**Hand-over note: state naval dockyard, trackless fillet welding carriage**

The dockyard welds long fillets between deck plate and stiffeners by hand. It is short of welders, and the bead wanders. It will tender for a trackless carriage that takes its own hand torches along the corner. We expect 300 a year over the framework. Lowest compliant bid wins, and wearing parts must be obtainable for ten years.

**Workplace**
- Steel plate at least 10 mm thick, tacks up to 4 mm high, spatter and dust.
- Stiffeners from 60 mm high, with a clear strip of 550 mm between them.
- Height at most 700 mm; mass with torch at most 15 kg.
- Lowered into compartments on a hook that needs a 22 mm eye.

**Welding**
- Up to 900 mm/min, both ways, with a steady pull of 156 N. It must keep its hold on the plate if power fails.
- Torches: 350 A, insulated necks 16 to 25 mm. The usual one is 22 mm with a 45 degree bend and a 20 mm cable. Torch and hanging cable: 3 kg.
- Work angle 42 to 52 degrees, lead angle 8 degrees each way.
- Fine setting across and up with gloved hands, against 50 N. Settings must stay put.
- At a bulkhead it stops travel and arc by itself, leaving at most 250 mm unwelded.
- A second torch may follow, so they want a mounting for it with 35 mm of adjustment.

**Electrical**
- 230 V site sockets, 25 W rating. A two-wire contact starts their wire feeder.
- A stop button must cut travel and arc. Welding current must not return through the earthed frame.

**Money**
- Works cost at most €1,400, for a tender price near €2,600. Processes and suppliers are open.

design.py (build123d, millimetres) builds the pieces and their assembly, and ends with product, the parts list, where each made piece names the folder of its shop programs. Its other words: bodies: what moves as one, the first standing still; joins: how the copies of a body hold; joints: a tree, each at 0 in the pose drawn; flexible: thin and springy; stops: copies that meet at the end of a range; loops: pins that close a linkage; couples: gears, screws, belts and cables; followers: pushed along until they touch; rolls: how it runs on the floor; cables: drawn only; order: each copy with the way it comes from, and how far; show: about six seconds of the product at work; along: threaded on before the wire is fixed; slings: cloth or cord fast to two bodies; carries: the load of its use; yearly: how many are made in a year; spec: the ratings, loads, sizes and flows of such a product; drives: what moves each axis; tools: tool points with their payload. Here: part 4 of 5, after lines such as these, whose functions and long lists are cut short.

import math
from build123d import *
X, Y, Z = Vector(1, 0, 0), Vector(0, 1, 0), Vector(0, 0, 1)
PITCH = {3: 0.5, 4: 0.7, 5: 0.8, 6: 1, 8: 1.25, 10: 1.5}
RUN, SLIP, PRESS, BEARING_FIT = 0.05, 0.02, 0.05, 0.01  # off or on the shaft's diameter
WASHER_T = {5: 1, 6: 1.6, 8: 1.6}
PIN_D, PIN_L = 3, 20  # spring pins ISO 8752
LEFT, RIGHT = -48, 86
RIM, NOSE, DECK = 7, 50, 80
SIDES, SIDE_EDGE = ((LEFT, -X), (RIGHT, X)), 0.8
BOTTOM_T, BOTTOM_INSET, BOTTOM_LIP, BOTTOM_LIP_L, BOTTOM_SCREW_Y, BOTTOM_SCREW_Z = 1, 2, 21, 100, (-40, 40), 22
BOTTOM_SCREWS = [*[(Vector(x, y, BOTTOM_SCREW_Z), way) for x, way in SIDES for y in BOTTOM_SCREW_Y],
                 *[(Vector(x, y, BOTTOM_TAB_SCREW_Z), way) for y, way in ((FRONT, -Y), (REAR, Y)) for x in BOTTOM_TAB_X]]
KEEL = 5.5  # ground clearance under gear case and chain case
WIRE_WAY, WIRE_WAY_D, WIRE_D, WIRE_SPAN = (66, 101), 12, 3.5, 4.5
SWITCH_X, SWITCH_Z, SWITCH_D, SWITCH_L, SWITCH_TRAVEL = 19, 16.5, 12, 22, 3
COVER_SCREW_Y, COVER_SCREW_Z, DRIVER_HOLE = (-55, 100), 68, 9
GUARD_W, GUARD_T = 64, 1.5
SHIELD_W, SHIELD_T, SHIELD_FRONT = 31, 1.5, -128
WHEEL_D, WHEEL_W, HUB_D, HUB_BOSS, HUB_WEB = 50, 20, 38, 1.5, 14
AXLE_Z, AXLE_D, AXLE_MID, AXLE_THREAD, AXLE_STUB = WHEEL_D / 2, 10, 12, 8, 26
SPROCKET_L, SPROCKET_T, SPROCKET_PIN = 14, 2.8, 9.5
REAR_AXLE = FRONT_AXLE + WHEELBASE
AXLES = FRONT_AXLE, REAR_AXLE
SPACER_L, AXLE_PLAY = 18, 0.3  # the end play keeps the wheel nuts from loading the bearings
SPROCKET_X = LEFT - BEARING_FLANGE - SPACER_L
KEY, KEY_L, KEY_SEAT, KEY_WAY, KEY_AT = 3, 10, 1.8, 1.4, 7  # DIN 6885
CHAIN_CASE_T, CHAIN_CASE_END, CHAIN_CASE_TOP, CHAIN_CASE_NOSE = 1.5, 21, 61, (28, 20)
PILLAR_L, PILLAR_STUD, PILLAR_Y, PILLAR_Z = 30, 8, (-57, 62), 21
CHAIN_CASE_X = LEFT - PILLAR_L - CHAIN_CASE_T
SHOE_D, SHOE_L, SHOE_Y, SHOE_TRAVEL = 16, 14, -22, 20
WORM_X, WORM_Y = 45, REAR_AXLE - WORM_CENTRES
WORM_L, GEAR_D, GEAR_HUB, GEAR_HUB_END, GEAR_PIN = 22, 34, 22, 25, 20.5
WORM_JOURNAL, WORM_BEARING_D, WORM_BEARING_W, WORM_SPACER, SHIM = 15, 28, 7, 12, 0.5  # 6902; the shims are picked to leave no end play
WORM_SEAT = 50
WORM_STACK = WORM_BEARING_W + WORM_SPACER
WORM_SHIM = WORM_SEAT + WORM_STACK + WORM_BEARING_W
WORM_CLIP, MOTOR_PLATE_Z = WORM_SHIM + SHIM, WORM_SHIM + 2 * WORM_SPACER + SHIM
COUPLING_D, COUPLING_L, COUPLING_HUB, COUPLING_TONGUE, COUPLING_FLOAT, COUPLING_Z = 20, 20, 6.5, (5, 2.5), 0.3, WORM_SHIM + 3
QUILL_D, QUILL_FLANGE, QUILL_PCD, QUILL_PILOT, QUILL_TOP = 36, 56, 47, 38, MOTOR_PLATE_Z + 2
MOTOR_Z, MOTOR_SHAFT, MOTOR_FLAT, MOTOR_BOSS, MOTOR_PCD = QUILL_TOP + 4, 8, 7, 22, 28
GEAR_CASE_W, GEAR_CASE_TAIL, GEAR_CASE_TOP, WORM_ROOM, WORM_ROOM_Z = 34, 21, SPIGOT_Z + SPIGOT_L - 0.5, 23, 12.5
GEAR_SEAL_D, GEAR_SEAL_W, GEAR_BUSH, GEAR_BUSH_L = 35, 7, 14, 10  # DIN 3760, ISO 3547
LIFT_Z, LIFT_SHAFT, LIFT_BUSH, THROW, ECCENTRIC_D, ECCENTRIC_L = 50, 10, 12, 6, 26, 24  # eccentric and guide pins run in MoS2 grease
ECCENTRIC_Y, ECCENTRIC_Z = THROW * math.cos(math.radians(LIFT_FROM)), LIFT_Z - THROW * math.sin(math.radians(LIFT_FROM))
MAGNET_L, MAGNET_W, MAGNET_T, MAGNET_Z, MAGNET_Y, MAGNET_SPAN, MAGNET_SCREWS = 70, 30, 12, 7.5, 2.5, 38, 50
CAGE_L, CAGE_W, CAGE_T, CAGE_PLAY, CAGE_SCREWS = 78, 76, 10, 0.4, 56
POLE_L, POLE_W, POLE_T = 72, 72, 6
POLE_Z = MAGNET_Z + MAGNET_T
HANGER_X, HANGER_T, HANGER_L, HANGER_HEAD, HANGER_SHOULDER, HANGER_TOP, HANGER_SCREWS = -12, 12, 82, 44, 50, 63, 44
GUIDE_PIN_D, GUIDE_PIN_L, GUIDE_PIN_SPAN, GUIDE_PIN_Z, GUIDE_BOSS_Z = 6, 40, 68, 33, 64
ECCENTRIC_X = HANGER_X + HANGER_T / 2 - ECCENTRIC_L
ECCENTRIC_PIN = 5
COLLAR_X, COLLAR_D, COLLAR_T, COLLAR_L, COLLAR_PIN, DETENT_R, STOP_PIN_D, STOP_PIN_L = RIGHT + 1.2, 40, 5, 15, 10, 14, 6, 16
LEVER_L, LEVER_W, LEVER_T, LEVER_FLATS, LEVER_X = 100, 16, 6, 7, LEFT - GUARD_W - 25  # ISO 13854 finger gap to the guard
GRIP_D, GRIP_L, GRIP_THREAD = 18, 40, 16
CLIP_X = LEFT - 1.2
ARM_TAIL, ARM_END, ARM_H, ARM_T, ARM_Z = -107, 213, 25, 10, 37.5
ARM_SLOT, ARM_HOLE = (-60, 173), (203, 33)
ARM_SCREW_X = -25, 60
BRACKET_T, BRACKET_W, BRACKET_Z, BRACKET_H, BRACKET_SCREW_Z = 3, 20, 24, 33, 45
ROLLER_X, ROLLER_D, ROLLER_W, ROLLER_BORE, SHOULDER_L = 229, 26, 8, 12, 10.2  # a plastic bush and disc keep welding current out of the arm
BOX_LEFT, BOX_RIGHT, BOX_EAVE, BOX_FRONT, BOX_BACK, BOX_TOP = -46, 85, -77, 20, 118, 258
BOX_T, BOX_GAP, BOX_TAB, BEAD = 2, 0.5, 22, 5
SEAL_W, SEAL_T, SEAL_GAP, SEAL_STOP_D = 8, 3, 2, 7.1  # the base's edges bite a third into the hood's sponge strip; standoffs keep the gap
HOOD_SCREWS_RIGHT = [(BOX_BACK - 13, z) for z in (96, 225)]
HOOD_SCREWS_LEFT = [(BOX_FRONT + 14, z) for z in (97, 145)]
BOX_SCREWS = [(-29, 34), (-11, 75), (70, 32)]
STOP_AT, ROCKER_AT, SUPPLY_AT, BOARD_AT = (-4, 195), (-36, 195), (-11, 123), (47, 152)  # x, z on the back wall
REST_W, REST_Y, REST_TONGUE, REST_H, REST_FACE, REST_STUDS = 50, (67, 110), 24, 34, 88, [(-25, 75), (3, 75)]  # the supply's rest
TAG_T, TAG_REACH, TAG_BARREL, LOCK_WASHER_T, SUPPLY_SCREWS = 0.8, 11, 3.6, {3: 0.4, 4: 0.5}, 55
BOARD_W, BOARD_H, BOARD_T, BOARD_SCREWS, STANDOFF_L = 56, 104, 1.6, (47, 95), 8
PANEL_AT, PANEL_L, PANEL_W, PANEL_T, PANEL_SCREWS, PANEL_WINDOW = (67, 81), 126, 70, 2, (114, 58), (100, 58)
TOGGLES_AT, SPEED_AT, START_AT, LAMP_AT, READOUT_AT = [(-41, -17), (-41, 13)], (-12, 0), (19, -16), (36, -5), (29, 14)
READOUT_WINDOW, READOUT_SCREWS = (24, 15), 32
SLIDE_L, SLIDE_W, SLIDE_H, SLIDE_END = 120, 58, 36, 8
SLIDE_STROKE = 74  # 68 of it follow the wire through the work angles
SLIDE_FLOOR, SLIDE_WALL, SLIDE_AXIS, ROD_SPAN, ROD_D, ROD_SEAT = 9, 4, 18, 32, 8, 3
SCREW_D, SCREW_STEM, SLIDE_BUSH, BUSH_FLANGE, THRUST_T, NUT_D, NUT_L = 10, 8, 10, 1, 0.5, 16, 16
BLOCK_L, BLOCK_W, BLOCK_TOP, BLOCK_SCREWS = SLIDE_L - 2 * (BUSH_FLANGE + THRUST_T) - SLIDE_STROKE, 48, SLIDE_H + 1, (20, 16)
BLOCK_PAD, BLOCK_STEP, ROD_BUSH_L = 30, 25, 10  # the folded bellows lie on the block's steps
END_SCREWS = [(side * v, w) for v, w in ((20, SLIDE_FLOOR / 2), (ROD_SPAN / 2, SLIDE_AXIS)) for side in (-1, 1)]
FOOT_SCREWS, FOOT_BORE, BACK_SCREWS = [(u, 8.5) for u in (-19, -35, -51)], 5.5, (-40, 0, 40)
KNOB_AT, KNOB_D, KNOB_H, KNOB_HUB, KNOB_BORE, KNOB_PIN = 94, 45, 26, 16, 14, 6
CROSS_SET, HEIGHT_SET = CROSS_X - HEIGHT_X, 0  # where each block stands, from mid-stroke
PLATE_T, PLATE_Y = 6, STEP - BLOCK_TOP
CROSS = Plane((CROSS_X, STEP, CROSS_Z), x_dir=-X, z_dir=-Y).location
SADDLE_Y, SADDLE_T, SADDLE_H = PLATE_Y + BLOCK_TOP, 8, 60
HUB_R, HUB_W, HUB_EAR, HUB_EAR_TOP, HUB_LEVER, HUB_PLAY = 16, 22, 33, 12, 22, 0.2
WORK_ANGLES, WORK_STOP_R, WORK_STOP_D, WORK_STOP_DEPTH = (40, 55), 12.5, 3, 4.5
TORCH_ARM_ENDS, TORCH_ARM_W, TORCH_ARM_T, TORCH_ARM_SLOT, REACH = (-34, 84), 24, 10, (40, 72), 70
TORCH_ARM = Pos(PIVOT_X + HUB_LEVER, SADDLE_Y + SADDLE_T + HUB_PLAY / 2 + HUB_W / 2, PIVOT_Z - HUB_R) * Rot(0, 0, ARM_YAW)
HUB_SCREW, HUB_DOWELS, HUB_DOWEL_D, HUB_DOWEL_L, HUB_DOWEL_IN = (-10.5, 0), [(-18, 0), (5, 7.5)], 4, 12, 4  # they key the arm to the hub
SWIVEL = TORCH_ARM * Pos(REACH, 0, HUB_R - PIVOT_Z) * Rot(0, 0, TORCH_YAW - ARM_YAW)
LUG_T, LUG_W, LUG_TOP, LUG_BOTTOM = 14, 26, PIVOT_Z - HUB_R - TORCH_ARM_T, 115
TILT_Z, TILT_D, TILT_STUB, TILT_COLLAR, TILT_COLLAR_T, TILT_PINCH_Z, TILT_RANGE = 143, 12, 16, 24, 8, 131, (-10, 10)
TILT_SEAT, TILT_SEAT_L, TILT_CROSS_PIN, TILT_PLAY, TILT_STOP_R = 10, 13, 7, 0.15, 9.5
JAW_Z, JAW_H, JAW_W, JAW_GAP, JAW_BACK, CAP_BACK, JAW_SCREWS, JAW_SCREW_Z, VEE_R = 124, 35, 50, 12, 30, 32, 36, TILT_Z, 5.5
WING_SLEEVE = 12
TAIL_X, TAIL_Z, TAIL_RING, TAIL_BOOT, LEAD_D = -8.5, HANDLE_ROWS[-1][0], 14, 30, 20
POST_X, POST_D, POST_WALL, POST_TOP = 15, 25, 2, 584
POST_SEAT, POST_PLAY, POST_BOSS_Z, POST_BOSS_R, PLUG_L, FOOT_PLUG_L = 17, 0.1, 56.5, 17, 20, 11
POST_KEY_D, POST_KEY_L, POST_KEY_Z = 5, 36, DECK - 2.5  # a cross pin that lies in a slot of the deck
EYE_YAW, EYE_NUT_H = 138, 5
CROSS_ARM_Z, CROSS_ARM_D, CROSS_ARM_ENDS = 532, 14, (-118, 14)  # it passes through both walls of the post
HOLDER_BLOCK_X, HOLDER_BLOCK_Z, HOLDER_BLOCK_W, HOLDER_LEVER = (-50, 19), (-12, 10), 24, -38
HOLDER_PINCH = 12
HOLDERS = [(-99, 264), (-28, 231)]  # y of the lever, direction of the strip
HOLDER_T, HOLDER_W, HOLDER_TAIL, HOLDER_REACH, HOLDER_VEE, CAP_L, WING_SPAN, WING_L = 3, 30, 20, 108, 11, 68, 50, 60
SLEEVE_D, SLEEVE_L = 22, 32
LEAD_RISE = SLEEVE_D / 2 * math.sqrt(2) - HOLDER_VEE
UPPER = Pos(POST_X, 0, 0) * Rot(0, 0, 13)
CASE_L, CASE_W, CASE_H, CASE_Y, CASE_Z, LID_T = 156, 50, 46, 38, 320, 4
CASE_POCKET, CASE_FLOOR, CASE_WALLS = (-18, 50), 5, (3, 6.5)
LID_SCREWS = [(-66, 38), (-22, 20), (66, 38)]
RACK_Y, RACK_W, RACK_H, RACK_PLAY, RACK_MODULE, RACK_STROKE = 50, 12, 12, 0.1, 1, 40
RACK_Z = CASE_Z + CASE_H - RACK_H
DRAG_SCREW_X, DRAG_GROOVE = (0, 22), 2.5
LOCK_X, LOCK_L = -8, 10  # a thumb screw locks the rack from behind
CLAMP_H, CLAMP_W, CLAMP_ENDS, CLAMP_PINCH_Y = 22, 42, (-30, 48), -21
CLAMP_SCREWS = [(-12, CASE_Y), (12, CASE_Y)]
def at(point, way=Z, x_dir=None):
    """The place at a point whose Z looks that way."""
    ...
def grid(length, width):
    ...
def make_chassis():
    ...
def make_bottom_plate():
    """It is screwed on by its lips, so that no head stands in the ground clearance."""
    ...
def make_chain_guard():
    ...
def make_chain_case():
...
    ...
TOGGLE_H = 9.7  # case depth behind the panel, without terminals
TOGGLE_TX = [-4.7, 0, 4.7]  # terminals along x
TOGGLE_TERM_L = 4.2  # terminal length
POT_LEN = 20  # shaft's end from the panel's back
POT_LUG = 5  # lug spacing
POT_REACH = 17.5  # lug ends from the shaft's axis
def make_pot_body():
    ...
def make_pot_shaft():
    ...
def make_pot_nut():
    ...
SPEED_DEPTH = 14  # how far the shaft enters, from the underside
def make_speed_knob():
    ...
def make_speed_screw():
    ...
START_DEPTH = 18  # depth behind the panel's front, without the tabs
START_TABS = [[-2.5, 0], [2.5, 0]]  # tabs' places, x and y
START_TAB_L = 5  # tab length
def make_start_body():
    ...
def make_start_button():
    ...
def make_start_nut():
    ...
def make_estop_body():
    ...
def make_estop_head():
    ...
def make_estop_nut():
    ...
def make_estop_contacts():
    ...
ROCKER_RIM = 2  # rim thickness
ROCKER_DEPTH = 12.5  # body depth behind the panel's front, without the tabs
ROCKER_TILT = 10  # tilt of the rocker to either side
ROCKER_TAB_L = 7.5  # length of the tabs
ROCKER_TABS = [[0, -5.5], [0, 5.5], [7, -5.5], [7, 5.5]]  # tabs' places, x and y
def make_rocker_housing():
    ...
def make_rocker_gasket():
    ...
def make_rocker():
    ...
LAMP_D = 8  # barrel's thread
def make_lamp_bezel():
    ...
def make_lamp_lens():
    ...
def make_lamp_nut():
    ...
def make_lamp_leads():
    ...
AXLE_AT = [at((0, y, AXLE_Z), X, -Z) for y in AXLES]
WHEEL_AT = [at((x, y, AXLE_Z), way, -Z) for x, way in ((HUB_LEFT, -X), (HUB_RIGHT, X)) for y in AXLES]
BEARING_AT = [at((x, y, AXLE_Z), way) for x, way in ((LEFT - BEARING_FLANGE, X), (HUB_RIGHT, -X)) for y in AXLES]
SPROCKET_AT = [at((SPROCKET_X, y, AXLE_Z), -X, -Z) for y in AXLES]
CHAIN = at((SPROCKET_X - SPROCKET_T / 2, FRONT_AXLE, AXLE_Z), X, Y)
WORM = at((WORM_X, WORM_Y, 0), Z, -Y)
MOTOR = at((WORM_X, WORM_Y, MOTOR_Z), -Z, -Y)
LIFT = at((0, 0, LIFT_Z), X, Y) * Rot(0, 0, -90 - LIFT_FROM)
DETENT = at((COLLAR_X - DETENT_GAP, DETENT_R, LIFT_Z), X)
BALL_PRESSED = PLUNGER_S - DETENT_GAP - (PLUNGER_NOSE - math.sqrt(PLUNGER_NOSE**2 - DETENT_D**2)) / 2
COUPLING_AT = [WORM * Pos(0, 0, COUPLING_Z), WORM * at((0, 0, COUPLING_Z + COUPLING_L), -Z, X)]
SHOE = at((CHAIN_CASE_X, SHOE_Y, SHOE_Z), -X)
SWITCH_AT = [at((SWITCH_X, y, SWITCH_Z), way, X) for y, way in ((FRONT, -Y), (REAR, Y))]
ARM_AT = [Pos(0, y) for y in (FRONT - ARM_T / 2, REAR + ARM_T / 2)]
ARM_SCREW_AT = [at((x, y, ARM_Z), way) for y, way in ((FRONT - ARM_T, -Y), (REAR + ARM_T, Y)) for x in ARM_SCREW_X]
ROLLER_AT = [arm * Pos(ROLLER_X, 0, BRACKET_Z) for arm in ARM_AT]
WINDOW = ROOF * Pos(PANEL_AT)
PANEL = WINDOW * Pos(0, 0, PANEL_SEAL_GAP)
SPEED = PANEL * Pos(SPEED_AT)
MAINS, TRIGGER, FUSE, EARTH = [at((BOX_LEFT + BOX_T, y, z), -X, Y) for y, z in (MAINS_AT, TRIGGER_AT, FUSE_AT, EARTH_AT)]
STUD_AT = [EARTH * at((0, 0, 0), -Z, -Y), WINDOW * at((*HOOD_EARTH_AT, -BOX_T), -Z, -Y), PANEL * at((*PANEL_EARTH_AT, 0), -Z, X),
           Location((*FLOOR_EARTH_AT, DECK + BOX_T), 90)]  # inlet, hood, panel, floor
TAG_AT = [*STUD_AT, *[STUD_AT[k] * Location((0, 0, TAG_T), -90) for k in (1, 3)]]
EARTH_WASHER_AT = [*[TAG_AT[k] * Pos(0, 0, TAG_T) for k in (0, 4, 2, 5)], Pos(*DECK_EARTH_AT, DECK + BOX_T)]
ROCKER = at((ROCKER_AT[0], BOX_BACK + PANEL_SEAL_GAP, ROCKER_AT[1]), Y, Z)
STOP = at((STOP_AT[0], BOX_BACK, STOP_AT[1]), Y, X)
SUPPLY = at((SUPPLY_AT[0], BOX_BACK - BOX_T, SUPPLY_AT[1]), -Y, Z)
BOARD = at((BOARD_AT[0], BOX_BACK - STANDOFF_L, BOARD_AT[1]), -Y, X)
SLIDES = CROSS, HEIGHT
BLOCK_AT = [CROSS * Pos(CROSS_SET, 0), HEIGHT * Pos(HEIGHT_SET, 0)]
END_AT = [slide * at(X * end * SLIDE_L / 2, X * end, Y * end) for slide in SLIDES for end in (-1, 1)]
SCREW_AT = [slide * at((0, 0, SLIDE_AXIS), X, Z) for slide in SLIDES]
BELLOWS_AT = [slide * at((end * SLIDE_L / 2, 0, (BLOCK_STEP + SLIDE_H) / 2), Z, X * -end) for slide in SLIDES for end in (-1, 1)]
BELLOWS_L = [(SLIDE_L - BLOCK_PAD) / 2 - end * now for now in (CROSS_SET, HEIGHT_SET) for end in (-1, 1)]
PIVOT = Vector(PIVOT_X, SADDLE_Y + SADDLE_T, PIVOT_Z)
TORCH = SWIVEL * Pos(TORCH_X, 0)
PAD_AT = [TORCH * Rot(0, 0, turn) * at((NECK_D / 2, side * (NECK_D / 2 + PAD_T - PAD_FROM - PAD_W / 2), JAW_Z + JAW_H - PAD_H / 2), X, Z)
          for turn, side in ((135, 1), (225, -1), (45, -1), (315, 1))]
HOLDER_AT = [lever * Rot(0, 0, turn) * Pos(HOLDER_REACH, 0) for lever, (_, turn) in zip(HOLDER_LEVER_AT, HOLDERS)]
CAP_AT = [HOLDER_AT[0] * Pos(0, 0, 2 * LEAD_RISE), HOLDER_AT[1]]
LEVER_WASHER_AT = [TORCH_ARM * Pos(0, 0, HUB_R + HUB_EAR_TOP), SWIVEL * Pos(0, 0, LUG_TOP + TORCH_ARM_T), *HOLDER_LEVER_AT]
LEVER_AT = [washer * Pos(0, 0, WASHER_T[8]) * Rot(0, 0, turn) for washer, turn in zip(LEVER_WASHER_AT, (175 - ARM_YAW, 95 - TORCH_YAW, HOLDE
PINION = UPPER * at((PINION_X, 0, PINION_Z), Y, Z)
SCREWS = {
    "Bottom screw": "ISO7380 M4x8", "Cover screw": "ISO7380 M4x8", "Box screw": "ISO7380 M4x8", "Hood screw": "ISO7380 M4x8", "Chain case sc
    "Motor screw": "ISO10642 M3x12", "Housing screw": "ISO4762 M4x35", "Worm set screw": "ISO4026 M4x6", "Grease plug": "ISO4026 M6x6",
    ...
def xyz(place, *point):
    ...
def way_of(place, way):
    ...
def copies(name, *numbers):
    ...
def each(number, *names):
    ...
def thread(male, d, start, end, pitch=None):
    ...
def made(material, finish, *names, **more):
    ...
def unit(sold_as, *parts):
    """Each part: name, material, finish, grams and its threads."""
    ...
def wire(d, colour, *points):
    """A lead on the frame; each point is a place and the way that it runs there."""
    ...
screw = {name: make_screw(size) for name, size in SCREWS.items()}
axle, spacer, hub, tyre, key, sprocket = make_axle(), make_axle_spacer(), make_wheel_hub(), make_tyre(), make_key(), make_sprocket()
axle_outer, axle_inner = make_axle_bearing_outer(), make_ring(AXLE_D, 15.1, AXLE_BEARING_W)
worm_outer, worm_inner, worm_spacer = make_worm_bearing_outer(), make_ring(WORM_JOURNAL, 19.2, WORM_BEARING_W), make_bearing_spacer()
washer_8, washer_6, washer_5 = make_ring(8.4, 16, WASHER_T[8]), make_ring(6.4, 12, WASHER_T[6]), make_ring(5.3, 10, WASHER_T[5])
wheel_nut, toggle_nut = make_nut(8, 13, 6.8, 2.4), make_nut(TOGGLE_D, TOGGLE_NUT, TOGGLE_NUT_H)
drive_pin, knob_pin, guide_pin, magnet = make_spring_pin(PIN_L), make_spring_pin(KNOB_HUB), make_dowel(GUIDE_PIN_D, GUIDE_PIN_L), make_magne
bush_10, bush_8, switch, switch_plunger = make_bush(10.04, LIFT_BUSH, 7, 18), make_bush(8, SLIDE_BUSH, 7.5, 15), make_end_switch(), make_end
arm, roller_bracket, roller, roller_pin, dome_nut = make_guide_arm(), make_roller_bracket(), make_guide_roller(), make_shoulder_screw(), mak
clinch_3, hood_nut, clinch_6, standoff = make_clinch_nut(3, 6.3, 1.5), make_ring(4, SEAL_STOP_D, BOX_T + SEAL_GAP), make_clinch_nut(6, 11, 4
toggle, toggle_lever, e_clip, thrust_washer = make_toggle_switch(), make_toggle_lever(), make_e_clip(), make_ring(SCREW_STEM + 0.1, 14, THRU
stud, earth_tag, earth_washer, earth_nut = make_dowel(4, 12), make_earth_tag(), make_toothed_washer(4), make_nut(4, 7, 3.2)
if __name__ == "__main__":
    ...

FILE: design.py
    slide_body, slide_end, block, slide_nut, lead_screw = make_slide_body(), make_slide_end(), make_slide_block(), make_slide_nut(), make_lead_screw()
    rod, knob, pad, wing_screw, stop_pin = make_guide_rod(), make_star_knob(KNOB_D), make_insulating_pad(), make_wing_screw(), make_dowel(WORK_STOP_D, 12)
    holder_block, holder, cap, long_handle, holder_stud = make_holder_block(), make_cable_holder(), make_cable_cap(), make_lever_handle(LONG_LEVER), make_lever_stud(LONG_LEVER, 25)
    pillar, coupling_hub, roller_disc, bracket_bolt = make_pillar(), make_coupling_hub(), make_ring(10.2, 18, BUSH_FLANGE), make_hexagon_bolt(5, 12, 8, 3.5)
    box_base, box_hood, rest_nut, hub_dowel = make_box_base(), make_box_hood(), make_nut(4, 7, 3.2, 1.8), make_dowel(HUB_DOWEL_D, HUB_DOWEL_L)
    rod_bush, height_bellows, supply_washer = make_wrapped_bush(ROD_D + SLIP, SLIDE_BUSH, ROD_BUSH_L), make_bellows(BELLOWS_L[2]), make_toothed_washer(3)
    assembly = Compound(children=[
        Location() * make_chassis(),  # Chassis-1
        Location() * make_bottom_plate(),  # Bottom plate-1
        *[at(point + way * BOTTOM_T, way) * screw["Bottom screw"] for point, way in BOTTOM_SCREWS],  # Bottom screw
        Location() * make_chain_guard(),  # Chain guard-1
        Location() * make_heat_shield(),  # Heat shield-1
        *[at((x, y, COVER_SCREW_Z), way) * screw["Cover screw"] for x, way in ((LEFT - GUARD_T, -X), (RIGHT + SHIELD_T, X)) for y in COVER_SCREW_Y],  # Cover screw
        *[p * switch for p in SWITCH_AT],  # End switch
        *[p * switch_plunger for p in SWITCH_AT],  # End switch plunger

        *[p * axle for p in AXLE_AT],  # Axle
        *[p * axle_outer for p in BEARING_AT],  # Axle bearing outer
        *[p * axle_inner for p in BEARING_AT],  # Axle bearing inner
        *[p * Pos(0, 0, -SPACER_L) * spacer for p in SPROCKET_AT],  # Axle spacer
        *[p * sprocket for p in SPROCKET_AT],  # Sprocket
        CHAIN * make_roller_chain(),  # Chain-1
        *[at((LEFT, y, PILLAR_Z), -X, Y) * pillar for y in PILLAR_Y],  # Chain case pillar
        at((CHAIN_CASE_X, 0, 0), Z, Y) * make_chain_case(),  # Chain case-1
        *[at((CHAIN_CASE_X, y, PILLAR_Z), -X) * screw["Chain case screw"] for y in PILLAR_Y],  # Chain case screw
        SHOE * Pos(0, 0, -CHAIN_CASE_T - SHOE_L) * make_chain_shoe(),  # Chain shoe-1
        SHOE * make_ring(6.4, 18, WASHER_T[6]),  # Shoe washer-1
        SHOE * Pos(0, 0, WASHER_T[6]) * make_hexagon_bolt(6, 16, 10, 4),  # Shoe screw-1
        *[p * at((AXLE_D / 2 - KEY_SEAT, 0, KEY_AT), X, Z) * key for p in WHEEL_AT],  # Wheel key
        *[p * hub for p in WHEEL_AT],  # Wheel hub
        *[p * tyre for p in WHEEL_AT],  # Tyre
        *[p * Pos(0, 0, HUB_WEB) * washer_8 for p in WHEEL_AT],  # Wheel washer
        *[p * Pos(0, 0, HUB_WEB + WASHER_T[8]) * wheel_nut for p in WHEEL_AT],  # Wheel nut
        at((WORM_X, REAR_AXLE, AXLE_Z), X, Y) * make_worm_wheel(),  # Worm wheel-1
        *[Pos(SPROCKET_X - SPROCKET_PIN, y, AXLE_Z) * drive_pin for y in AXLES],  # Drive pin
        Pos(WORM_X + GEAR_PIN, REAR_AXLE, AXLE_Z) * make_spring_pin(GEAR_HUB),  # Gear pin-1
        LIFT * at((0, 0, ECCENTRIC_X + ECCENTRIC_PIN), X) * drive_pin,  # Drive pin-3
        LIFT * at((PIN_L / 2, 0, COLLAR_X + COLLAR_PIN), X, Z) * make_collar_pin(),  # Collar pin-1
        WORM * make_worm(),  # Worm-1
        *[p * coupling_hub for p in COUPLING_AT],  # Coupling hub
        WORM * Pos(0, 0, COUPLING_Z + COUPLING_L / 2) * make_coupling_disc(),  # Coupling disc-1

        *[p * at((MOTOR_FLAT - MOTOR_SHAFT / 2 + 6, 0, COUPLING_HUB / 2), X) * screw["Worm set screw"] for p in COUPLING_AT],  # Worm set screw
        Pos(WORM_X, 0) * make_gear_case(),  # Gear case-1
        at((WORM_X - GEAR_CASE_W / 2, REAR_AXLE, AXLE_Z), X) * make_wrapped_bush(AXLE_MID + RUN, GEAR_BUSH, GEAR_BUSH_L),  # Gear case bush-1
        at((WORM_X + GEAR_CASE_W / 2, REAR_AXLE, AXLE_Z), -X) * make_gear_seal(),  # Gear seal-1
        WORM * Pos(0, 0, O_RING_Z) * make_o_ring(),  # Spigot O-ring-1
        WORM * at((0, 0, KEEL), -Z) * screw["Grease plug"],  # Grease plug-1
        *[WORM * Pos(0, 0, WORM_SEAT + k * WORM_STACK) * worm_outer for k in range(2)],  # Worm bearing outer
        *[WORM * Pos(0, 0, WORM_SEAT + k * WORM_STACK) * worm_inner for k in range(2)],  # Worm bearing inner
        *[WORM * Pos(0, 0, z) * worm_spacer for z in (WORM_SEAT + WORM_BEARING_W, WORM_SHIM, WORM_SHIM + WORM_SPACER)],  # Bearing spacer
        WORM * Pos(0, 0, WORM_SHIM) * make_ring(WORM_JOURNAL + 0.1, 21, SHIM),  # Journal shim-1
        WORM * Pos(0, 0, MOTOR_PLATE_Z - SHIM) * make_ring(20.1, WORM_BEARING_D - 0.1, SHIM),  # Housing shim-1
        WORM * Pos(0, 0, WORM_CLIP) * make_circlip_ring(),  # Circlip-1
        WORM * make_worm_housing(),  # Worm housing-1
        WORM * make_motor_plate(),  # Motor plate-1
        *[WORM * p * at((0, 0, MOTOR_PLATE_Z), -Z) * screw["Motor screw"] for p in PolarLocations(MOTOR_PCD / 2, 4, 45)],  # Motor screw
        *[WORM * p * Pos(0, 0, MOTOR_Z) * screw["Housing screw"] for p in PolarLocations(QUILL_PCD / 2, 4)],  # Housing screw
        MOTOR * make_gear_motor_gearbox(),  # Motor gearbox-1
        MOTOR * make_gear_motor_motor(),  # Motor-1
        MOTOR * make_gear_motor_shaft(),  # Motor shaft-1

        LIFT * make_lift_shaft(),  # Lift shaft-1
        *[at((x, 0, LIFT_Z), way) * bush_10 for x, way in SIDES],  # Lift bush
        LIFT * Pos(0, 0, CLIP_X - 1) * e_clip,  # Lift clip-1
        LIFT * Pos(0, THROW, ECCENTRIC_X) * make_eccentric(),  # Eccentric-1
        LIFT * Pos(0, 0, COLLAR_X) * make_detent_collar(),  # Detent collar-1
        at((COLLAR_X + COLLAR_T, -DETENT_R, LIFT_Z), -X) * make_dowel(STOP_PIN_D, STOP_PIN_L),  # Lift stop pin-1
        DETENT * make_plunger_body(),  # Ball plunger-1
        DETENT * Pos(0, 0, -BALL_PRESSED) * make_plunger_ball(),  # Plunger ball-1
        LIFT * Pos(0, 0, LEVER_X - LEVER_T) * make_magnet_lever(),  # Magnet lever-1
        at((LEVER_X - LEVER_T, 0, LIFT_Z), -X) * make_ring(4.3, 12, 1),  # Magnet lever washer-1
        at((LEVER_X - LEVER_T - 1, 0, LIFT_Z), -X) * screw["Magnet lever screw"],  # Magnet lever screw-1
        at((LEVER_X - LEVER_T, LEVER_L, LIFT_Z), -X) * make_grip(),  # Lever grip-1
        at((LEVER_X, LEVER_L, LIFT_Z), X) * screw["Grip screw"],  # Grip screw-1
        Pos(HANGER_X, MAGNET_Y) * make_magnet_hanger(),  # Magnet hanger-1
        *[Pos(HANGER_X, MAGNET_Y + side * GUIDE_PIN_SPAN / 2, GUIDE_PIN_Z) * guide_pin for side in (-1, 1)],  # Magnet guide pin
        Pos(0, MAGNET_Y, POLE_Z) * make_pole_plate(),  # Pole plate-1
        *[at((HANGER_X, MAGNET_Y + side * HANGER_SCREWS / 2, POLE_Z), -Z) * screw["Pole screw"] for side in (-1, 1)],  # Pole screw
        Pos(0, MAGNET_Y, POLE_Z - CAGE_T) * make_magnet_cage(),  # Magnet cage-1
        *[Pos(side * CAGE_SCREWS / 2, MAGNET_Y, POLE_Z + POLE_T) * screw["Cage screw"] for side in (-1, 1)],  # Cage screw
        Pos(0, MAGNET_Y - MAGNET_SPAN / 2, MAGNET_Z) * magnet,  # Magnet-1
        Pos(0, MAGNET_Y + MAGNET_SPAN / 2, MAGNET_Z) * magnet,  # South magnet-1
        *[at((x, MAGNET_Y + y, MAGNET_Z), -Z) * screw["Magnet screw"] for x, y in grid(MAGNET_SCREWS, MAGNET_SPAN)],  # Magnet screw

        *[p * arm for p in ARM_AT],  # Guide arm
        *[p * washer_6 for p in ARM_SCREW_AT],  # Arm washer
        *[p * Pos(0, 0, WASHER_T[6]) * screw["Arm screw"] for p in ARM_SCREW_AT],  # Arm screw
        *[p * roller_bracket for p in ARM_AT],  # Roller bracket
        *[p * at((ARM_END + BRACKET_T, 0, BRACKET_SCREW_Z), X) * washer_5 for p in ARM_AT],  # Roller bracket washer
        *[p * at((ARM_END + BRACKET_T + WASHER_T[5], 0, BRACKET_SCREW_Z), X) * bracket_bolt for p in ARM_AT],  # Roller bracket screw
        *[p * Pos(0, 0, BUSH_FLANGE - SHOULDER_L) * roller for p in ROLLER_AT],  # Guide roller
        *[p * at((0, 0, BUSH_FLANGE - SHOULDER_L), -Z) * bush_10 for p in ROLLER_AT],  # Roller bush
        *[p * Pos(0, 0, BUSH_FLANGE + ROLLER_W - SHOULDER_L) * roller_disc for p in ROLLER_AT],  # Roller disc
        *[p * at((0, 0, 0), -Z) * roller_pin for p in ROLLER_AT],  # Roller pin
        *[p * Pos(0, 0, BRACKET_T) * washer_8 for p in ROLLER_AT],  # Roller washer
        *[p * Pos(0, 0, BRACKET_T + WASHER_T[8]) * dome_nut for p in ROLLER_AT],  # Roller nut

        Location() * box_base,  # Box base-1
        Location() * make_sealant(box_base, *BASE_BEADS),  # Base sealant-1
        Location() * make_sealant(box_base, *CORNER_BEADS),  # Corner sealant-1
        Pos(*WIRE_WAY, DECK + BOX_T) * make_cable_bush(),  # Cable bush-1
        Location() * box_hood,  # Box hood-1
        Location() * make_sealant(box_hood, *HOOD_BEADS),  # Hood sealant-1
        Location() * make_hood_seal(),  # Hood seal-1
        *[Pos(x, y, DECK + BOX_T) * screw["Box screw"] for x, y in BOX_SCREWS],  # Box screw
        *[at((BOX_RIGHT - 2 * BOX_T - SEAL_GAP, y, z), X) * hood_nut for y, z in HOOD_SCREWS_RIGHT],  # Hood nut
        *[at((BOX_LEFT + 2 * BOX_T + SEAL_GAP, y, z), -X) * hood_nut for y, z in HOOD_SCREWS_LEFT],  # Hood nut
        *[at((BOX_RIGHT, y, z), X) * screw["Hood screw"] for y, z in HOOD_SCREWS_RIGHT],  # Hood screw
        *[at((BOX_LEFT, y, z), -X) * screw["Hood screw"] for y, z in HOOD_SCREWS_LEFT],  # Hood screw
        SUPPLY * make_power_supply(),  # Power supply-1
        SUPPLY * make_power_terminal_cover(),  # Terminal cover-1
        Pos(SUPPLY_AT[0], 0, DECK + BOX_T) * make_supply_rest(),  # Supply rest-1
        *[Pos(x, y, DECK) * stud for x, y in REST_STUDS],  # Rest stud
        *[Pos(x, y, DECK + 2 * BOX_T) * rest_nut for x, y in REST_STUDS],  # Rest nut
        *[SUPPLY * at((side * SUPPLY_SCREWS / 2, 0, -BOX_T), -Z) * supply_washer for side in (-1, 1)],  # Supply washer
        *[SUPPLY * at((side * SUPPLY_SCREWS / 2, 0, -BOX_T - LOCK_WASHER_T[3]), -Z) * screw["Supply screw"] for side in (-1, 1)],  # Supply screw
        BOARD * make_controller_board(),  # Controller board-1
        *[BOARD * Pos(u, v, -STANDOFF_L) * standoff for u, v in grid(*BOARD_SCREWS)],  # Standoff
        *[BOARD * Pos(u, v, BOARD_T) * screw["Board screw"] for u, v in grid(*BOARD_SCREWS)],  # Board screw
        MAINS * make_socket(*MAINS_PINS, EARTH_LEAD),  # Mains socket-1
        MAINS * Pos(0, 0, BOX_T) * make_nut(20, 23, 2),  # Mains socket nut-1
        MAINS * make_plug(*MAINS_PINS, EARTH_LEAD),  # Mains plug-1
        MAINS * make_plug_ring(20),  # Mains plug ring-1
        TRIGGER * make_socket(*TRIGGER_PINS),  # Trigger socket-1
        TRIGGER * Pos(0, 0, BOX_T) * make_nut(16, 19, 2),  # Trigger socket nut-1
        TRIGGER * make_plug(*TRIGGER_PINS),  # Trigger plug-1
        TRIGGER * make_plug_ring(16),  # Trigger plug ring-1
        FUSE * Pos(0, 0, BOX_T) * make_fuse_holder(),  # Fuse holder-1
        FUSE * Pos(0, 0, -3) * make_nut(12, 14, 3),  # Fuse holder nut-1
        *[p * Pos(0, 0, -BOX_T) * stud for p in STUD_AT],  # Earth stud
        *[p * earth_tag for p in TAG_AT],  # Earth tag
        *[p * earth_washer for p in EARTH_WASHER_AT],  # Earth washer
        *[p * Pos(0, 0, LOCK_WASHER_T[4]) * earth_nut for p in EARTH_WASHER_AT[:4]],  # Earth nut
        EARTH_WASHER_AT[4] * Pos(0, 0, LOCK_WASHER_T[4]) * screw["Earth screw"],  # Earth screw-1
        ROCKER * make_rocker_housing(),  # Mains switch-1
        ROCKER * make_rocker_gasket(),  # Mains switch gasket-1
        ROCKER * Pos(0, 0, ROCKER_RIM / 2) * Rot(0, ROCKER_TILT, 0) * make_rocker(),  # Mains rocker-1
        STOP * make_estop_body(),  # Emergency stop-1
        STOP * make_estop_head(),  # Emergency stop head-1
        STOP * make_estop_nut(),  # Emergency stop nut-1
        STOP * make_estop_contacts(),  # Emergency stop contacts-1
        PANEL * make_panel(),  # Panel-1
        WINDOW * make_panel_gasket(),  # Panel gasket-1
        *[WINDOW * at((u, v, -BOX_T), -Z) * clinch_3 for u, v in grid(*PANEL_SCREWS)],  # Panel nut
        *[PANEL * Pos(u, v, PANEL_T) * screw["Panel screw"] for u, v in grid(*PANEL_SCREWS)],  # Panel screw
        *[PANEL * Pos(p) * Rot(0, 0, 90) * toggle for p in TOGGLES_AT],  # Toggle switch
        *[PANEL * Pos(p) * Rot(0, 0, 90) * toggle_lever for p in TOGGLES_AT],  # Toggle switch lever
        *[PANEL * Pos(*p, PANEL_T) * toggle_nut for p in TOGGLES_AT],  # Toggle switch nut
        SPEED * make_pot_body(),  # Potentiometer-1
        SPEED * make_pot_nut(),  # Potentiometer nut-1
        SPEED * Rot(0, 0, 90) * make_pot_shaft(),  # Potentiometer shaft-1
        SPEED * Location((0, 0, POT_LEN - SPEED_DEPTH), -90) * make_speed_knob(),  # Speed knob-1
        SPEED * Location((0, 0, POT_LEN - SPEED_DEPTH), -90) * Pos(0, 1.5) * make_speed_screw(),  # Speed knob screw-1
        PANEL * Pos(*START_AT, PANEL_T) * make_start_body(),  # Start switch-1
        PANEL * Pos(*START_AT, PANEL_T) * make_start_button(),  # Start button-1
        PANEL * Pos(*START_AT, PANEL_T) * make_start_nut(),  # Start switch nut-1
        PANEL * Pos(*LAMP_AT, PANEL_T) * make_lamp_bezel(),  # Lamp bezel-1
        PANEL * Pos(*LAMP_AT, PANEL_T) * make_lamp_lens(),  # Lamp lens-1
        PANEL * Pos(*LAMP_AT, PANEL_T) * make_lamp_leads(),  # Lamp leads-1
        PANEL * Pos(*LAMP_AT, PANEL_T) * make_lamp_nut(),  # Lamp nut-1
        PANEL * Pos(READOUT_AT) * make_readout(),  # Readout-1
        *[PANEL * Pos(READOUT_AT) * Pos(side * READOUT_SCREWS / 2, 0, PANEL_T) * screw["Readout screw"] for side in (-1, 1)],  # Readout screw

        *[p * slide_body for p in SLIDES],  # Slide body
        *[p * slide_end for p in END_AT],  # Slide end
        *[p * at((0, SLIDE_AXIS, 0), -Z) * bush_8 for p in END_AT],  # Slide bush
        *[p * at((0, SLIDE_AXIS, -BUSH_FLANGE), -Z) * thrust_washer for p in END_AT],  # Thrust washer
        *[p * Pos(v, w, SLIDE_END) * screw["Slide end screw"] for p in END_AT for v, w in END_SCREWS],  # Slide end screw
        *[p * at((0, v, w), X) * rod for p in SLIDES for v, w in END_SCREWS[2:]],  # Guide rod
        *[p * block for p in BLOCK_AT],  # Slide block
        *[p * at((end * BLOCK_L / 2, v, w), X * -end) * rod_bush for p in BLOCK_AT for end in (-1, 1) for v, w in END_SCREWS[2:]],  # Rod bush
        BELLOWS_AT[0] * make_bellows(BELLOWS_L[0]),  # Inner cross bellows-1
        BELLOWS_AT[1] * make_bellows(BELLOWS_L[1]),  # Outer cross bellows-1
        *[p * height_bellows for p in BELLOWS_AT[2:]],  # Height bellows
        *[p * Pos(0, 0, SLIDE_AXIS) * slide_nut for p in BLOCK_AT],  # Slide nut
        *[p * lead_screw for p in SCREW_AT],  # Lead screw
        *[p * Pos(0, 0, KNOB_AT) * knob for p in SCREW_AT],  # Slide knob
        *[p * at((0, 0, KNOB_AT + KNOB_PIN), X) * knob_pin for p in SCREW_AT],  # Knob pin
        *[CROSS * Pos(u, v, SLIDE_FLOOR - FOOT_BORE) * screw["Slide foot screw"] for u, v in FOOT_SCREWS],  # Slide foot screw
        at((0, PLATE_Y, 0), -Y, X) * make_slide_bracket(),  # Slide bracket-1
        *[at((x, PLATE_Y - PLATE_T, z), -Y) * screw["Bracket screw"] for x, z in PLATE_SCREWS],  # Bracket screw

        Pos(0, PIVOT.Y) * make_saddle(),  # Saddle-1
        *[at((x, PIVOT.Y, z), Y) * screw["Saddle screw"] for x, z in SADDLE_SCREWS],  # Saddle screw
        at(PIVOT, Y) * make_pivot_pin(),  # Pivot pin-1
        at(PIVOT - Y * SADDLE_T, -Y) * make_ring(6.4, 18, WASHER_T[6]),  # Pivot washer-1
        at(PIVOT - Y * (SADDLE_T + WASHER_T[6]), -Y) * screw["Pivot screw"],  # Pivot screw-1
        at(PIVOT + Vector(-WORK_STOP_R, 4), -Y) * stop_pin,  # Angle stop pin-1
        at(PIVOT + Y * HUB_PLAY / 2, -Y, X) * make_angle_hub(),  # Angle hub-1
        TORCH_ARM * make_torch_arm(),  # Torch arm-1
        *[TORCH_ARM * Pos(*p, HUB_DOWEL_IN - HUB_DOWEL_L) * hub_dowel for p in HUB_DOWELS],  # Hub dowel
        TORCH_ARM * at((*HUB_SCREW, -TORCH_ARM_T), -Z) * screw["Hub screw"],  # Hub screw-1
        *[p * washer_8 for p in LEVER_WASHER_AT],  # Lever washer
        LEVER_AT[0] * make_lever_stud(LONG_LEVER, 40),  # Angle lever stud-1
        LEVER_AT[0] * long_handle,  # Angle lever-1
        LEVER_AT[1] * make_lever_stud(SHORT_LEVER, 20),  # Swivel lever stud-1
        LEVER_AT[1] * make_lever_handle(SHORT_LEVER),  # Swivel lever-1
        SWIVEL * make_swivel_lug(),  # Swivel lug-1
        SWIVEL * at((0, 0, TILT_Z), X, Z) * make_tilt_pin(),  # Tilt pin-1
        SWIVEL * at((-TILT_FACE, 0, TILT_Z), -X, -Y) * e_clip,  # Tilt clip-1
        SWIVEL * at((TILT_FACE + TILT_COLLAR_T, TILT_STOP_R, TILT_Z), -X) * stop_pin,  # Angle stop pin-2
        SWIVEL * Pos(TILT_SHOULDER + TILT_CROSS_PIN, 0, TILT_Z) * drive_pin,  # Drive pin-4
        SWIVEL * at((0, -LUG_W / 2, TILT_PINCH_Z), -Y) * screw["Tilt pinch screw"],  # Tilt pinch screw-1
        TORCH * Rot(0, 0, 180) * make_clamp_jaw(),  # Clamp jaw-1
        TORCH * make_clamp_cap(),  # Clamp cap-1
        *[p * pad for p in PAD_AT],  # Insulating pad
        TORCH * at((CAP_BACK, -JAW_SCREWS / 2, JAW_SCREW_Z), X) * make_hexagon_bolt(6, 80, 10, 4),  # Jaw screw-1
        TORCH * at((CAP_BACK, JAW_SCREWS / 2, JAW_SCREW_Z), X) * make_ring(6.4, 12, WING_SLEEVE),  # Wing screw sleeve-1
        TORCH * at((CAP_BACK + WING_SLEEVE, JAW_SCREWS / 2, JAW_SCREW_Z), X, Z) * wing_screw,  # Clamp wing screw-1
        TORCH * make_torch_handle(),  # Torch handle-1
        TORCH * make_torch_neck(),  # Torch neck-1
        TORCH * NOZZLE * make_torch_nozzle(),  # Torch nozzle-1
        TORCH * Pos(TAIL_X, 0, TAIL_Z) * make_torch_ring(),  # Torch ring-1
        TORCH * Pos(TAIL_X, 0, TAIL_Z + TAIL_RING) * make_torch_boot(),  # Torch boot-1

        Pos(POST_X, 0) * make_post(),  # Post-1
        Pos(POST_X, 0, POST_TOP - PLUG_L) * make_post_plug(),  # Post plug-1
        Pos(POST_X, 0, DECK - POST_SEAT) * make_foot_plug(),  # Foot plug-1
        at((POST_X, 0, POST_KEY_Z), X, Y) * make_spring_pin(POST_KEY_L, POST_KEY_D),  # Post key-1
        at((POST_X, 0, POST_BOSS_Z), -Z) * screw["Post screw"],  # Post screw-1
        Pos(POST_X, 0, POST_TOP) * make_nut(10, 16, EYE_NUT_H),  # Eye bolt nut-1
        Location((POST_X, 0, POST_TOP + EYE_NUT_H), EYE_YAW) * make_eye_bolt(),  # Eye bolt-1
        at((POST_X, 0, CROSS_ARM_Z), Y) * make_cross_arm(),  # Cross arm-1
        *[Pos(POST_X, y, CROSS_ARM_Z) * holder_block for y, _ in HOLDERS],  # Holder block
        *[at((POST_X + HOLDER_PINCH, y, CROSS_ARM_Z + HOLDER_BLOCK_Z[0]), -Z) * screw["Holder pinch screw"] for y, _ in HOLDERS],  # Holder pinch screw
        *[p * holder for p in HOLDER_AT],  # Cable holder
        *[p * at((side * WING_SPAN / 2, 0, -HOLDER_T), -Z) * clinch_6 for p in HOLDER_AT for side in (-1, 1)],  # Holder nut
        HOLDER_AT[0] * at((0, -SLEEVE_L / 2, LEAD_RISE), Y) * make_ring(LEAD_D, SLEEVE_D, SLEEVE_L),  # Lead sleeve-1
        *[p * cap for p in CAP_AT],  # Cable cap
        *[p * Location((side * WING_SPAN / 2, 0, HOLDER_T), 75 - 45 * side) * wing_screw for p in CAP_AT for side in (-1, 1)],  # Wing screw
        *[p * holder_stud for p in LEVER_AT[2:]],  # Holder lever stud
        *[p * long_handle for p in LEVER_AT[2:]],  # Holder lever

        UPPER * Pos(0, 0, CASE_Z) * make_post_clamp(),  # Post clamp-1
        UPPER * at((-CLAMP_W / 2, CLAMP_PINCH_Y, CASE_Z - CLAMP_H / 2), -X) * screw["Pinch screw"],  # Pinch screw-1
        UPPER * make_rack_case(),  # Rack case-1
        *[UPPER * Pos(x, y, CASE_Z + CASE_FLOOR) * screw["Case screw"] for x, y in CLAMP_SCREWS],  # Case screw
        UPPER * Pos(0, RACK_Y, RACK_Z) * make_rack(),  # Rack-1
        PINION * make_pinion(),  # Pinion-1
        PINION * at((0, 0, PINION_KNOB), -Z, X) * make_star_knob(40),  # Rack knob-1
        PINION * at((0, 0, PINION_KNOB - KNOB_PIN), X) * knob_pin,  # Knob pin-3
        UPPER * Pos(0, 0, CASE_TOP) * make_rack_lid(),  # Rack lid-1
        *[UPPER * Pos(x, y, CASE_TOP + LID_T) * screw["Lid screw"] for x, y in LID_SCREWS],  # Lid screw
        *[UPPER * Pos(x, RACK_Y, CASE_TOP + LID_T) * screw["Drag screw"] for x in DRAG_SCREW_X],  # Drag screw
        UPPER * at((LOCK_X, RACK_Y + (RACK_W - RACK_PLAY) / 2 + LOCK_L, RACK_Z + RACK_H / 2), Y) * make_thumb_screw(),  # Rack lock screw-1
    ])


ALUMINIUM, SHEET, STEEL, FREE_STEEL = "aluminium 6061-T6", "aluminium 5052-H32", "mild steel S235", "free-cutting steel 11SMnPb30"
GREY, BLACK, DARK, ZINC = "light grey paint", "black anodised", "blackened steel", "zinc steel"
TORCH_PARTS = each(1, "Torch handle", "Torch neck", "Torch nozzle", "Torch ring", "Torch boot")
BELLOWS = [*each(1, "Inner cross bellows", "Outer cross bellows"), *copies("Height bellows", 1, 2)]
PANEL_UP, TILT_WAY, RACK_WAY, PINION_WAY = (Vector(way_of(place, way)) for place, way in ((PANEL, Z), (SWIVEL, X), (UPPER, X), (UPPER, Y)))
MAGNET_LIFT = LIFT_Z + THROW - ECCENTRIC_Z
ARM_RANGE = ARM_SCREW_X[1] - ARM_SLOT[1], ARM_SCREW_X[0] - ARM_SLOT[0]
SLIDE_RANGES = [(-SLIDE_STROKE / 2 - now, SLIDE_STROKE / 2 - now) for now in (CROSS_SET, HEIGHT_SET)]
KNOB_RANGES = [[end * 360 / PITCH[SCREW_D] for end in ends] for ends in SLIDE_RANGES]
REACH_RANGE = [end - REACH for end in TORCH_ARM_SLOT]
HEADERS = {  # on the board: x, y, pins, pitch
    "supply": (-17, 38, 2, 2.5), "motor": (-13, 27, 6, 2), "panel": (8, 38, 13, 2), "readout": (14, 27, 4, 2), "ends": (14, -38, 4, 2), "trigger": (-14, -38, 2, 2.5)}

PANEL_TAGS = {  # on the panel: x, y and depth of the terminal that each pin is wired to
    "panel": [*[(u, v + dv, TOGGLE_H + TOGGLE_TERM_L) for u, v in TOGGLES_AT for dv in TOGGLE_TX], *[(SPEED_AT[0] + k * POT_LUG, SPEED_AT[1] + 1 - POT_REACH, 3.8) for k in (-1, 0, 1)],
              *[(START_AT[0] + du, START_AT[1], START_DEPTH + START_TAB_L - PANEL_T) for du, _ in START_TABS], *[(LAMP_AT[0] + k * LAMP_D / 5, LAMP_AT[1], 31) for k in (-1, 1)]],
    "readout": [(READOUT_AT[0], READOUT_AT[1] + 2.5 * k - 4, 9) for k in range(4)]}


def header(name, pin=None):
    """A pin of a plug on the board, counted from 0, or the plug's middle."""
    x, y, pins, pitch = HEADERS[name]
    return xyz(BOARD, x if pin is None else x + (pin - (pins - 1) / 2) * pitch, y, BOARD_T)


def terminal(k):
    """The supply's screw terminals: 0 +24 V, 1 0 V, 2 earth, 3 neutral, 4 live."""
    return Vector(xyz(SUPPLY, POWER_L / 2 - POWER_STEP / 2 + 3, 3 - POWER_W / 2 + (k + 0.5) * POWER_PITCH, POWER_H - 11.5))


def cup(socket, sizes, k):
    return xyz(socket * Rot(0, 0, 360 * k / sizes[1]), 0.275 * sizes[0], 0, -13.5)


def tag_end(k):
    return xyz(TAG_AT[k], TAG_REACH, 0, TAG_BARREL / 2)


def panel_lead(to, pin):
    """The leads hang side by side in a loop, which lets the hood stand beside the box while they are plugged in."""
    u, v, depth = PANEL_TAGS[to][pin]
    start, end = Vector(xyz(PANEL, u, v, -depth)), Vector(header(to, pin))
    k = pin + len(PANEL_TAGS["panel"]) * (to == "readout")
    y = 36 + 1.25 * k
    return wire(1.2, "grey", (start, -PANEL_UP), ((-22, y, 195), -Z), ((-22, y, 165), -Z), ((-7, y, 150), X), ((8, y, 165), Z), ((8, y, 190), Z),
                ((17, 80, 204 + 0.6 * k), (0.5, 0.85, 0)), ((end.X, 93, end.Z + 11), (0.3, 0.3, -0.9)), (end, Y))


def rocker_tab(k):
    """The mains switch's tabs: 0 live out, 1 neutral out, 2 live in, 3 neutral in."""
    return xyz(ROCKER, *ROCKER_TABS[k], 1 - ROCKER_DEPTH - ROCKER_TAB_L)


product = {
    "name": "Trackless fillet welding carriage",
    "yearly": 300,
    "pieces": {
        **made("aluminium A356", GREY, "Chassis"),
        **made(SHEET, GREY, "Chain guard", "Box hood", "Box base"),
        **made("rubber EPDM", "black rubber", "Panel gasket"),
        **made("acetal (POM)", "black plastic", "Magnet cage"),
        **made(SHEET, "aluminium", "Bottom plate", "Chain case", "Supply rest"),
        **made(SHEET, BLACK, "Panel"),
        **made("stainless steel 304", "stainless steel", "Heat shield"),
        **made("stainless steel 303", "stainless steel", "Axle"),
        **made("alloy steel 42CrMo4", DARK, "Lift shaft"),  # bright bar h9, bought quenched and tempered
        **made(ALUMINIUM, "aluminium", "Wheel hub", "Axle spacer", "Worm housing", "Gear case", "Bearing spacer", "Motor plate", "Magnet hanger"),
        **made(ALUMINIUM, BLACK, "Guide arm", "Slide body", "Slide end", "Slide block", "Slide bracket", "Saddle", "Angle hub", "Torch arm",
               "Swivel lug", "Clamp jaw", "Clamp cap", "Holder block", "Post clamp", "Rack case", "Rack lid"),
        **made("silicone", "#a8342c rubber", "Tyre"),  # 80 Shore A, on a primed hub
        **made("phosphor bronze", "bronze", "Slide nut", threads=[thread(False, SCREW_D, X * -NUT_D / 2, X * NUT_D / 2)]),
        **made("brass C360", "brass", "Guide roller", "Eccentric", "Pinion", "Chain shoe"),
        **made("alloy steel 42CrMo4", "steel", "Worm"),
        **made(FREE_STEEL, DARK, "Detent collar", "Pivot pin", "Tilt pin", "Rack"),
        **made(FREE_STEEL, DARK, "Lead screw", threads=[thread(True, SCREW_D, -SCREW_SHOULDER, SCREW_THREAD_END)]),
        **made(STEEL, "black paint", "Post", "Post plug", "Foot plug", "Cross arm"),
        **made("structural steel S355", "black paint", "Magnet lever"),
        **made(STEEL, ZINC, "Pole plate"),
        **made("structural steel S355", ZINC, "Cable holder", "Cable cap", "Roller bracket"),
        **made("phenolic laminate", "#4a2f1c plastic", "Insulating pad"),
        **made("FR4", "green plastic", "Controller board"),

        **{name: {"bought": size, "finish": ZINC if name in ("Slide end screw", "Drag screw", "Panel screw", "Readout screw", "Lid screw", "Earth screw") else DARK} for name, size in SCREWS.items()},
        **{name: {"bought": size} for name, size in {
            "Wheel washer": "ISO7089 M8", "Roller washer": "ISO7089 M8", "Lever washer": "ISO7089 M8", "Arm washer": "ISO7089 M6", "Roller bracket washer": "ISO7089 M5",
            "Wheel nut": "ISO7040 M8", "Roller nut": "DIN1587 M8", "Earth nut": "ISO4032 M4", "Rest nut": "ISO10511 M4", "Eye bolt nut": "ISO4035 M10",
            "Hood nut": "STANDOFF M4x4", "Panel nut": "CLINCH M3", "Holder nut": "CLINCH M6", "Standoff": "STANDOFF M3x8", "Earth stud": "STUD M4x12", "Rest stud": "STUD M4x12",
            "Magnet guide pin": "ISO2338 6x40", "Lift clip": "DIN6799 8", "Tilt clip": "DIN6799 8", "Hub dowel": "ISO2338 4x12", "Shoe screw": "ISO4017 M6x16", "Spigot O-ring": "ORING 25x1.5",
            "Worm bearing outer": "BEARING 6902", "Worm bearing inner": "BEARING 6902"}.items()},
        "Jaw screw": {"bought": "ISO4017 M6x80", "finish": DARK},  # its tail stands out of the jaw, so the cap stays on it when the torch is changed
        "Roller bracket screw": {"bought": "ISO4017 M5x12", "finish": DARK},  # a spanner reaches it from above at every height of the roller
        **unit("hardened dowel pin 6 m6 x 16, steel, ISO 8734", ("Lift stop pin", "hardened steel", "steel", 3.5)),
        **unit("hardened dowel pin 3 m6 x 12, steel, ISO 8734", ("Angle stop pin", "hardened steel", "steel", 0.66)),
        **unit("shim ring 8 x 14 x 0.5, steel, DIN 988", ("Thrust washer", "steel strip, cold rolled", "steel", 0.41)),
        **unit("shim ring 15 x 21, 0.3 to 0.7 to suit, steel, DIN 988", ("Journal shim", "steel strip, cold rolled", "steel", 0.66)),
        **unit("shim ring 20 x 28, 0.3 to 0.7 to suit, steel, DIN 988", ("Housing shim", "steel strip, cold rolled", "steel", 1.2)),
        **unit("toothed lock washer M4, DIN 6797 A, 4.3 x 8 x 0.5", ("Earth washer", "spring steel", ZINC, 0.12)),
        **unit("toothed lock washer M3, DIN 6797 A, 3.2 x 6 x 0.4", ("Supply washer", "spring steel", ZINC, 0.05)),
        **unit("large washer ISO 7093 M6", ("Pivot washer", "steel", DARK, 2.8)),
        **unit("large washer ISO 7093 M6, zinc-plated", ("Shoe washer", "steel", ZINC, 2.8)),
        "Drive pin": {"bought": "slotted spring pin ISO 8752 3 x 20, heavy duty, 6.32 kN", "material": "spring steel", "finish": DARK, "grams": 0.66, "flexible": True},
        "Collar pin": {"bought": "slotted spring pin ISO 8752 4 x 20, heavy duty, 11.24 kN", "material": "spring steel", "finish": DARK, "grams": 1.172},
        "Gear pin": {"bought": "slotted spring pin ISO 8752 3 x 22, heavy duty, 6.32 kN", "material": "spring steel", "finish": DARK, "grams": 0.73, "flexible": True},
        "Post key": {"bought": "slotted spring pin ISO 8752 5 x 36, heavy duty, 17.54 kN", "material": "spring steel", "finish": DARK, "grams": 3.3},
        "Knob pin": {"bought": "slotted spring pin ISO 8752 3 x 16, heavy duty, 6.32 kN", "material": "spring steel", "finish": DARK, "grams": 0.53, "flexible": True},
        "Circlip": {"bought": "shaft circlip DIN 471 15 x 1, groove 14.3 x 1.1", "material": "spring steel", "finish": DARK, "grams": 0.72, "flexible": True},
        **unit("large washer ISO 7093 M4", ("Magnet lever washer", "steel", ZINC, 0.8)),
        **unit("parallel key DIN6885 A 3 x 3 x 10, steel C45", ("Wheel key", "steel C45", "steel", 0.66)),
        **unit("flanged ball bearing F6000-2RS, 10 x 26 x 8", ("Axle bearing outer", "bearing steel", "steel", 15), ("Axle bearing inner", "bearing steel", "steel", 6)),
        **unit("flanged plain bush 10 x 12 x 7, flange 18, plastic", ("Lift bush", "acetal", "grey plastic", 0.6)),
        **unit("flanged plain bush 10 x 12 x 7, flange 18, insulating PEEK, 250 C", ("Roller bush", "PEEK", "beige plastic", 0.5)),
        **unit("PTFE washer 10.2 x 18 x 1", ("Roller disc", "PTFE", "white plastic", 0.4)),
        **unit("flanged plain bush 8 x 10 x 7.5, flange 15, plastic", ("Slide bush", "acetal", "dark grey plastic", 0.5)),
        **unit("wrapped composite bush 8 x 10 x 10", ("Rod bush", "mild steel strip with sintered bronze and PTFE lining", "tin", 2.1)),
        **unit("wrapped composite bush 12 x 14 x 10", ("Gear case bush", "mild steel strip with sintered bronze and PTFE lining", "tin", 3.1)),
        **{name: {"bought": "pleated way cover 49 x 10, 8 to 85 long, spatter-proof glass fabric", "material": "fabric", "finish": "black rubber", "grams": 3}
           for name in ("Inner cross bellows", "Outer cross bellows", "Height bellows")},
        **unit("throated worm wheel, module 1.5, 20 teeth, one start right hand, bronze CuSn12, bore 12, cross-drilled hub", ("Worm wheel", "phosphor bronze", "bronze", 110)),
        **unit("rotary shaft seal 22 x 35 x 7, type A, nbr", ("Gear seal", "rubber NBR", "black rubber", 9)),
        **unit("Oldham coupling 20 x 20, bores 8, 1.6 N m, 0.3 axial float a side",
               ("Coupling hub", "aluminium", "aluminium", 4.8, thread(False, 4, (MOTOR_SHAFT / 2, 0, COUPLING_HUB / 2), (COUPLING_D / 2, 0, COUPLING_HUB / 2))), ("Coupling disc", "acetal", "black plastic", 1.9)),
        **unit("hexagon spacer M5 x 30, male and female, 8 across flats, steel", ("Chain case pillar", "steel", ZINC, 12.7, thread(True, 5, -PILLAR_STUD, 0), thread(False, 5, PILLAR_L, 2 * PILLAR_L / 3))),
        **unit("cylindrical knob 18 x 40, M6 brass insert", ("Lever grip", "phenolic", "black plastic", 16, thread(False, 6, 0, GRIP_THREAD))),
        **unit("knurled thumb screw M5 x 10, with collar, head 20 x 11.5", ("Rack lock screw", "steel", DARK, 15.4, thread(True, 5, -LOCK_L, 0))),
        **unit("sprocket 04C-1, 14 teeth, bore 10, cross-drilled hub", ("Sprocket", "steel C45", "steel", 32)),
        **unit("roller chain 04C-1, simplex, 66 pitches", ("Chain", "steel", "steel", 58)),
        **unit("planetary gear motor 36 mm, 24 V, 130 rpm, 1.25 N m, encoder",
               ("Motor gearbox", "steel and zinc", "steel", 181.7, *[thread(False, 3, p.position, p.position - Z * GEAR_MOTOR_DEEP) for p in PolarLocations(MOTOR_PCD / 2, 4, 45)]),
               ("Motor", "zinc steel", ZINC, 227), ("Motor shaft", "steel C45", "steel", 11)),
        **unit("neodymium block magnet N42SH 70 x 30 x 12, two holes countersunk in the north face", ("Magnet", "neodymium", "nickel", 185)),
        **unit("neodymium block magnet N42SH 70 x 30 x 12, two holes countersunk in the south face", ("South magnet", "neodymium", "nickel", 185)),
        **unit("ball plunger M6 x 14, slot, steel, 7 to 14 N", ("Ball plunger", "mild steel", DARK, 2.36, thread(True, 6, -PLUNGER_L, 0)), ("Plunger ball", "hardened steel", "steel", 0.18)),
        **unit("plunger limit switch M12 x 1, 1 NC, 24 V 1 A, IP67, insulating plunger", ("End switch", "brass", "nickel", 20, thread(True, SWITCH_D, -SWITCH_L, 0, 1)), ("End switch plunger", "PPS-GF40", "black plastic", 2)),
        **unit("shoulder screw 10 x 10, M8, 12.9", ("Roller pin", "alloy steel", DARK, 20, thread(True, 8, -13, 0))),
        **unit("hardened guide rod 8 f7 x 126, ends tapped M4", ("Guide rod", "hardened steel", "chrome", 47,
               *[thread(False, 4, end * (SLIDE_L / 2 + ROD_SEAT), end * (SLIDE_L / 2 + ROD_SEAT - 12)) for end in (-1, 1)])),
        **unit("five-lobe hand knob 45, blind bore 8 H7, cross-drilled", ("Slide knob", "phenolic", "black plastic", 24)),
        **unit("five-lobe hand knob 40, blind bore 8 H7, cross-drilled", ("Rack knob", "phenolic", "black plastic", 20)),
        **unit("adjustable clamping lever M8 x 40, lever 78 mm, nylon", ("Angle lever stud", "mild steel", DARK, 41, thread(True, 8, -40, 0)), ("Angle lever", "PA6-GF30", "black plastic", 22)),
        **unit("adjustable clamping lever M8 x 25, lever 78 mm, nylon", ("Holder lever stud", "mild steel", DARK, 35, thread(True, 8, -25, 0)), ("Holder lever", "PA6-GF30", "black plastic", 22)),
        **unit("adjustable clamping lever M8 x 20, lever 63 mm, nylon", ("Swivel lever stud", "mild steel", DARK, 22, thread(True, 8, -20, 0)), ("Swivel lever", "PA6-GF30", "black plastic", 13)),
        **unit("wing screw DIN 316 M6 x 60", ("Wing screw", "steel", ZINC, 20, thread(True, 6, -WING_L, 0))),
        **unit("wing screw DIN 316 M6 x 60, blackened", ("Clamp wing screw", "steel", DARK, 20, thread(True, 6, -WING_L, 0))),
        **unit("spacer sleeve 6.4 x 12 x 12, steel", ("Wing screw sleeve", "steel", DARK, 7.6)),
        **unit("MIG/MAG hand torch 350 A, air-cooled, 45 degree neck", ("Torch handle", "PA6-GF30", "#343848 plastic", 260), ("Torch neck", "copper, insulated", "black plastic", 170),
               ("Torch nozzle", "copper", "#8a7f80 paint", 120), ("Torch ring", "brass", "brass", 40), ("Torch boot", "PVC", "black rubber", 20)),
        **unit("chafing sleeve 20 x 22 x 32 for the torch lead", ("Lead sleeve", "rubber CR", "black rubber", 3)),
        **unit("eye bolt DIN580 M10, 230 kg, steel C15E", ("Eye bolt", "forged steel C15E", DARK, 93, thread(True, 10, -EYE_L, 0))),
        **unit("enclosed power supply 24 V 25 W, 1.1 A, 78 x 51 x 28",
               ("Power supply", "aluminium", "aluminium", 170, *[thread(False, 3, (x, y, 0), (x, y, POWER_SCREW_IN)) for x, y in POWER_HOLES]), ("Terminal cover", "pc", "clear", 1)),
        **unit("circular mains inlet, size 20, insulating shell, 2 pins and leading earth, IEC 61984, 250 V 10 A, IP67",
               ("Mains socket", "pa66", "black plastic", 10, thread(True, 20, 0, 13, 1)), ("Mains socket nut", "pa66", "black plastic", 0.4, thread(False, 20, 0, 2, 1))),
        **unit("circular panel socket, size 16, 2 pins, 5 A", ("Trigger socket", "zinc alloy", "nickel", 12, thread(True, 16, 0, 13, 1)), ("Trigger socket nut", "brass", "nickel", 1.8, thread(False, 16, 0, 2, 1))),
        **unit("angled circular mains plug, size 20, insulating shell, 2 contacts and earth, with cord grip, IEC 61984, 250 V 10 A, IP67",
               ("Mains plug", "pa66", "black plastic", 20), ("Mains plug ring", "pa66", "black plastic", 2, thread(False, 20, 4.5, 14.6, 1))),
        **unit("angled circular cable plug, size 16, 2 contacts, with cord grip, 5 A", ("Trigger plug", "zinc alloy", "nickel", 24), ("Trigger plug ring", "zinc alloy", "nickel", 6, thread(False, 16, 4.5, 14.6, 1))),
        **unit("panel fuse holder 5 x 20 with fuse T1A, 250 V", ("Fuse holder", "phenolic", "black plastic", 6, thread(True, 12, -10, 0, 1)), ("Fuse holder nut", "pa6", "black plastic", 0.4, thread(False, 12, 0, 3, 1))),
        **unit("slit cable grommet for a 12 mm hole and two leads of 3.5", ("Cable bush", "rubber CR", "black rubber", 1.5)),
        **unit("self-adhesive EPDM sponge strip 8 x 3, closed cell, 0.85 m", ("Hood seal", "foam", "black rubber", 3)),
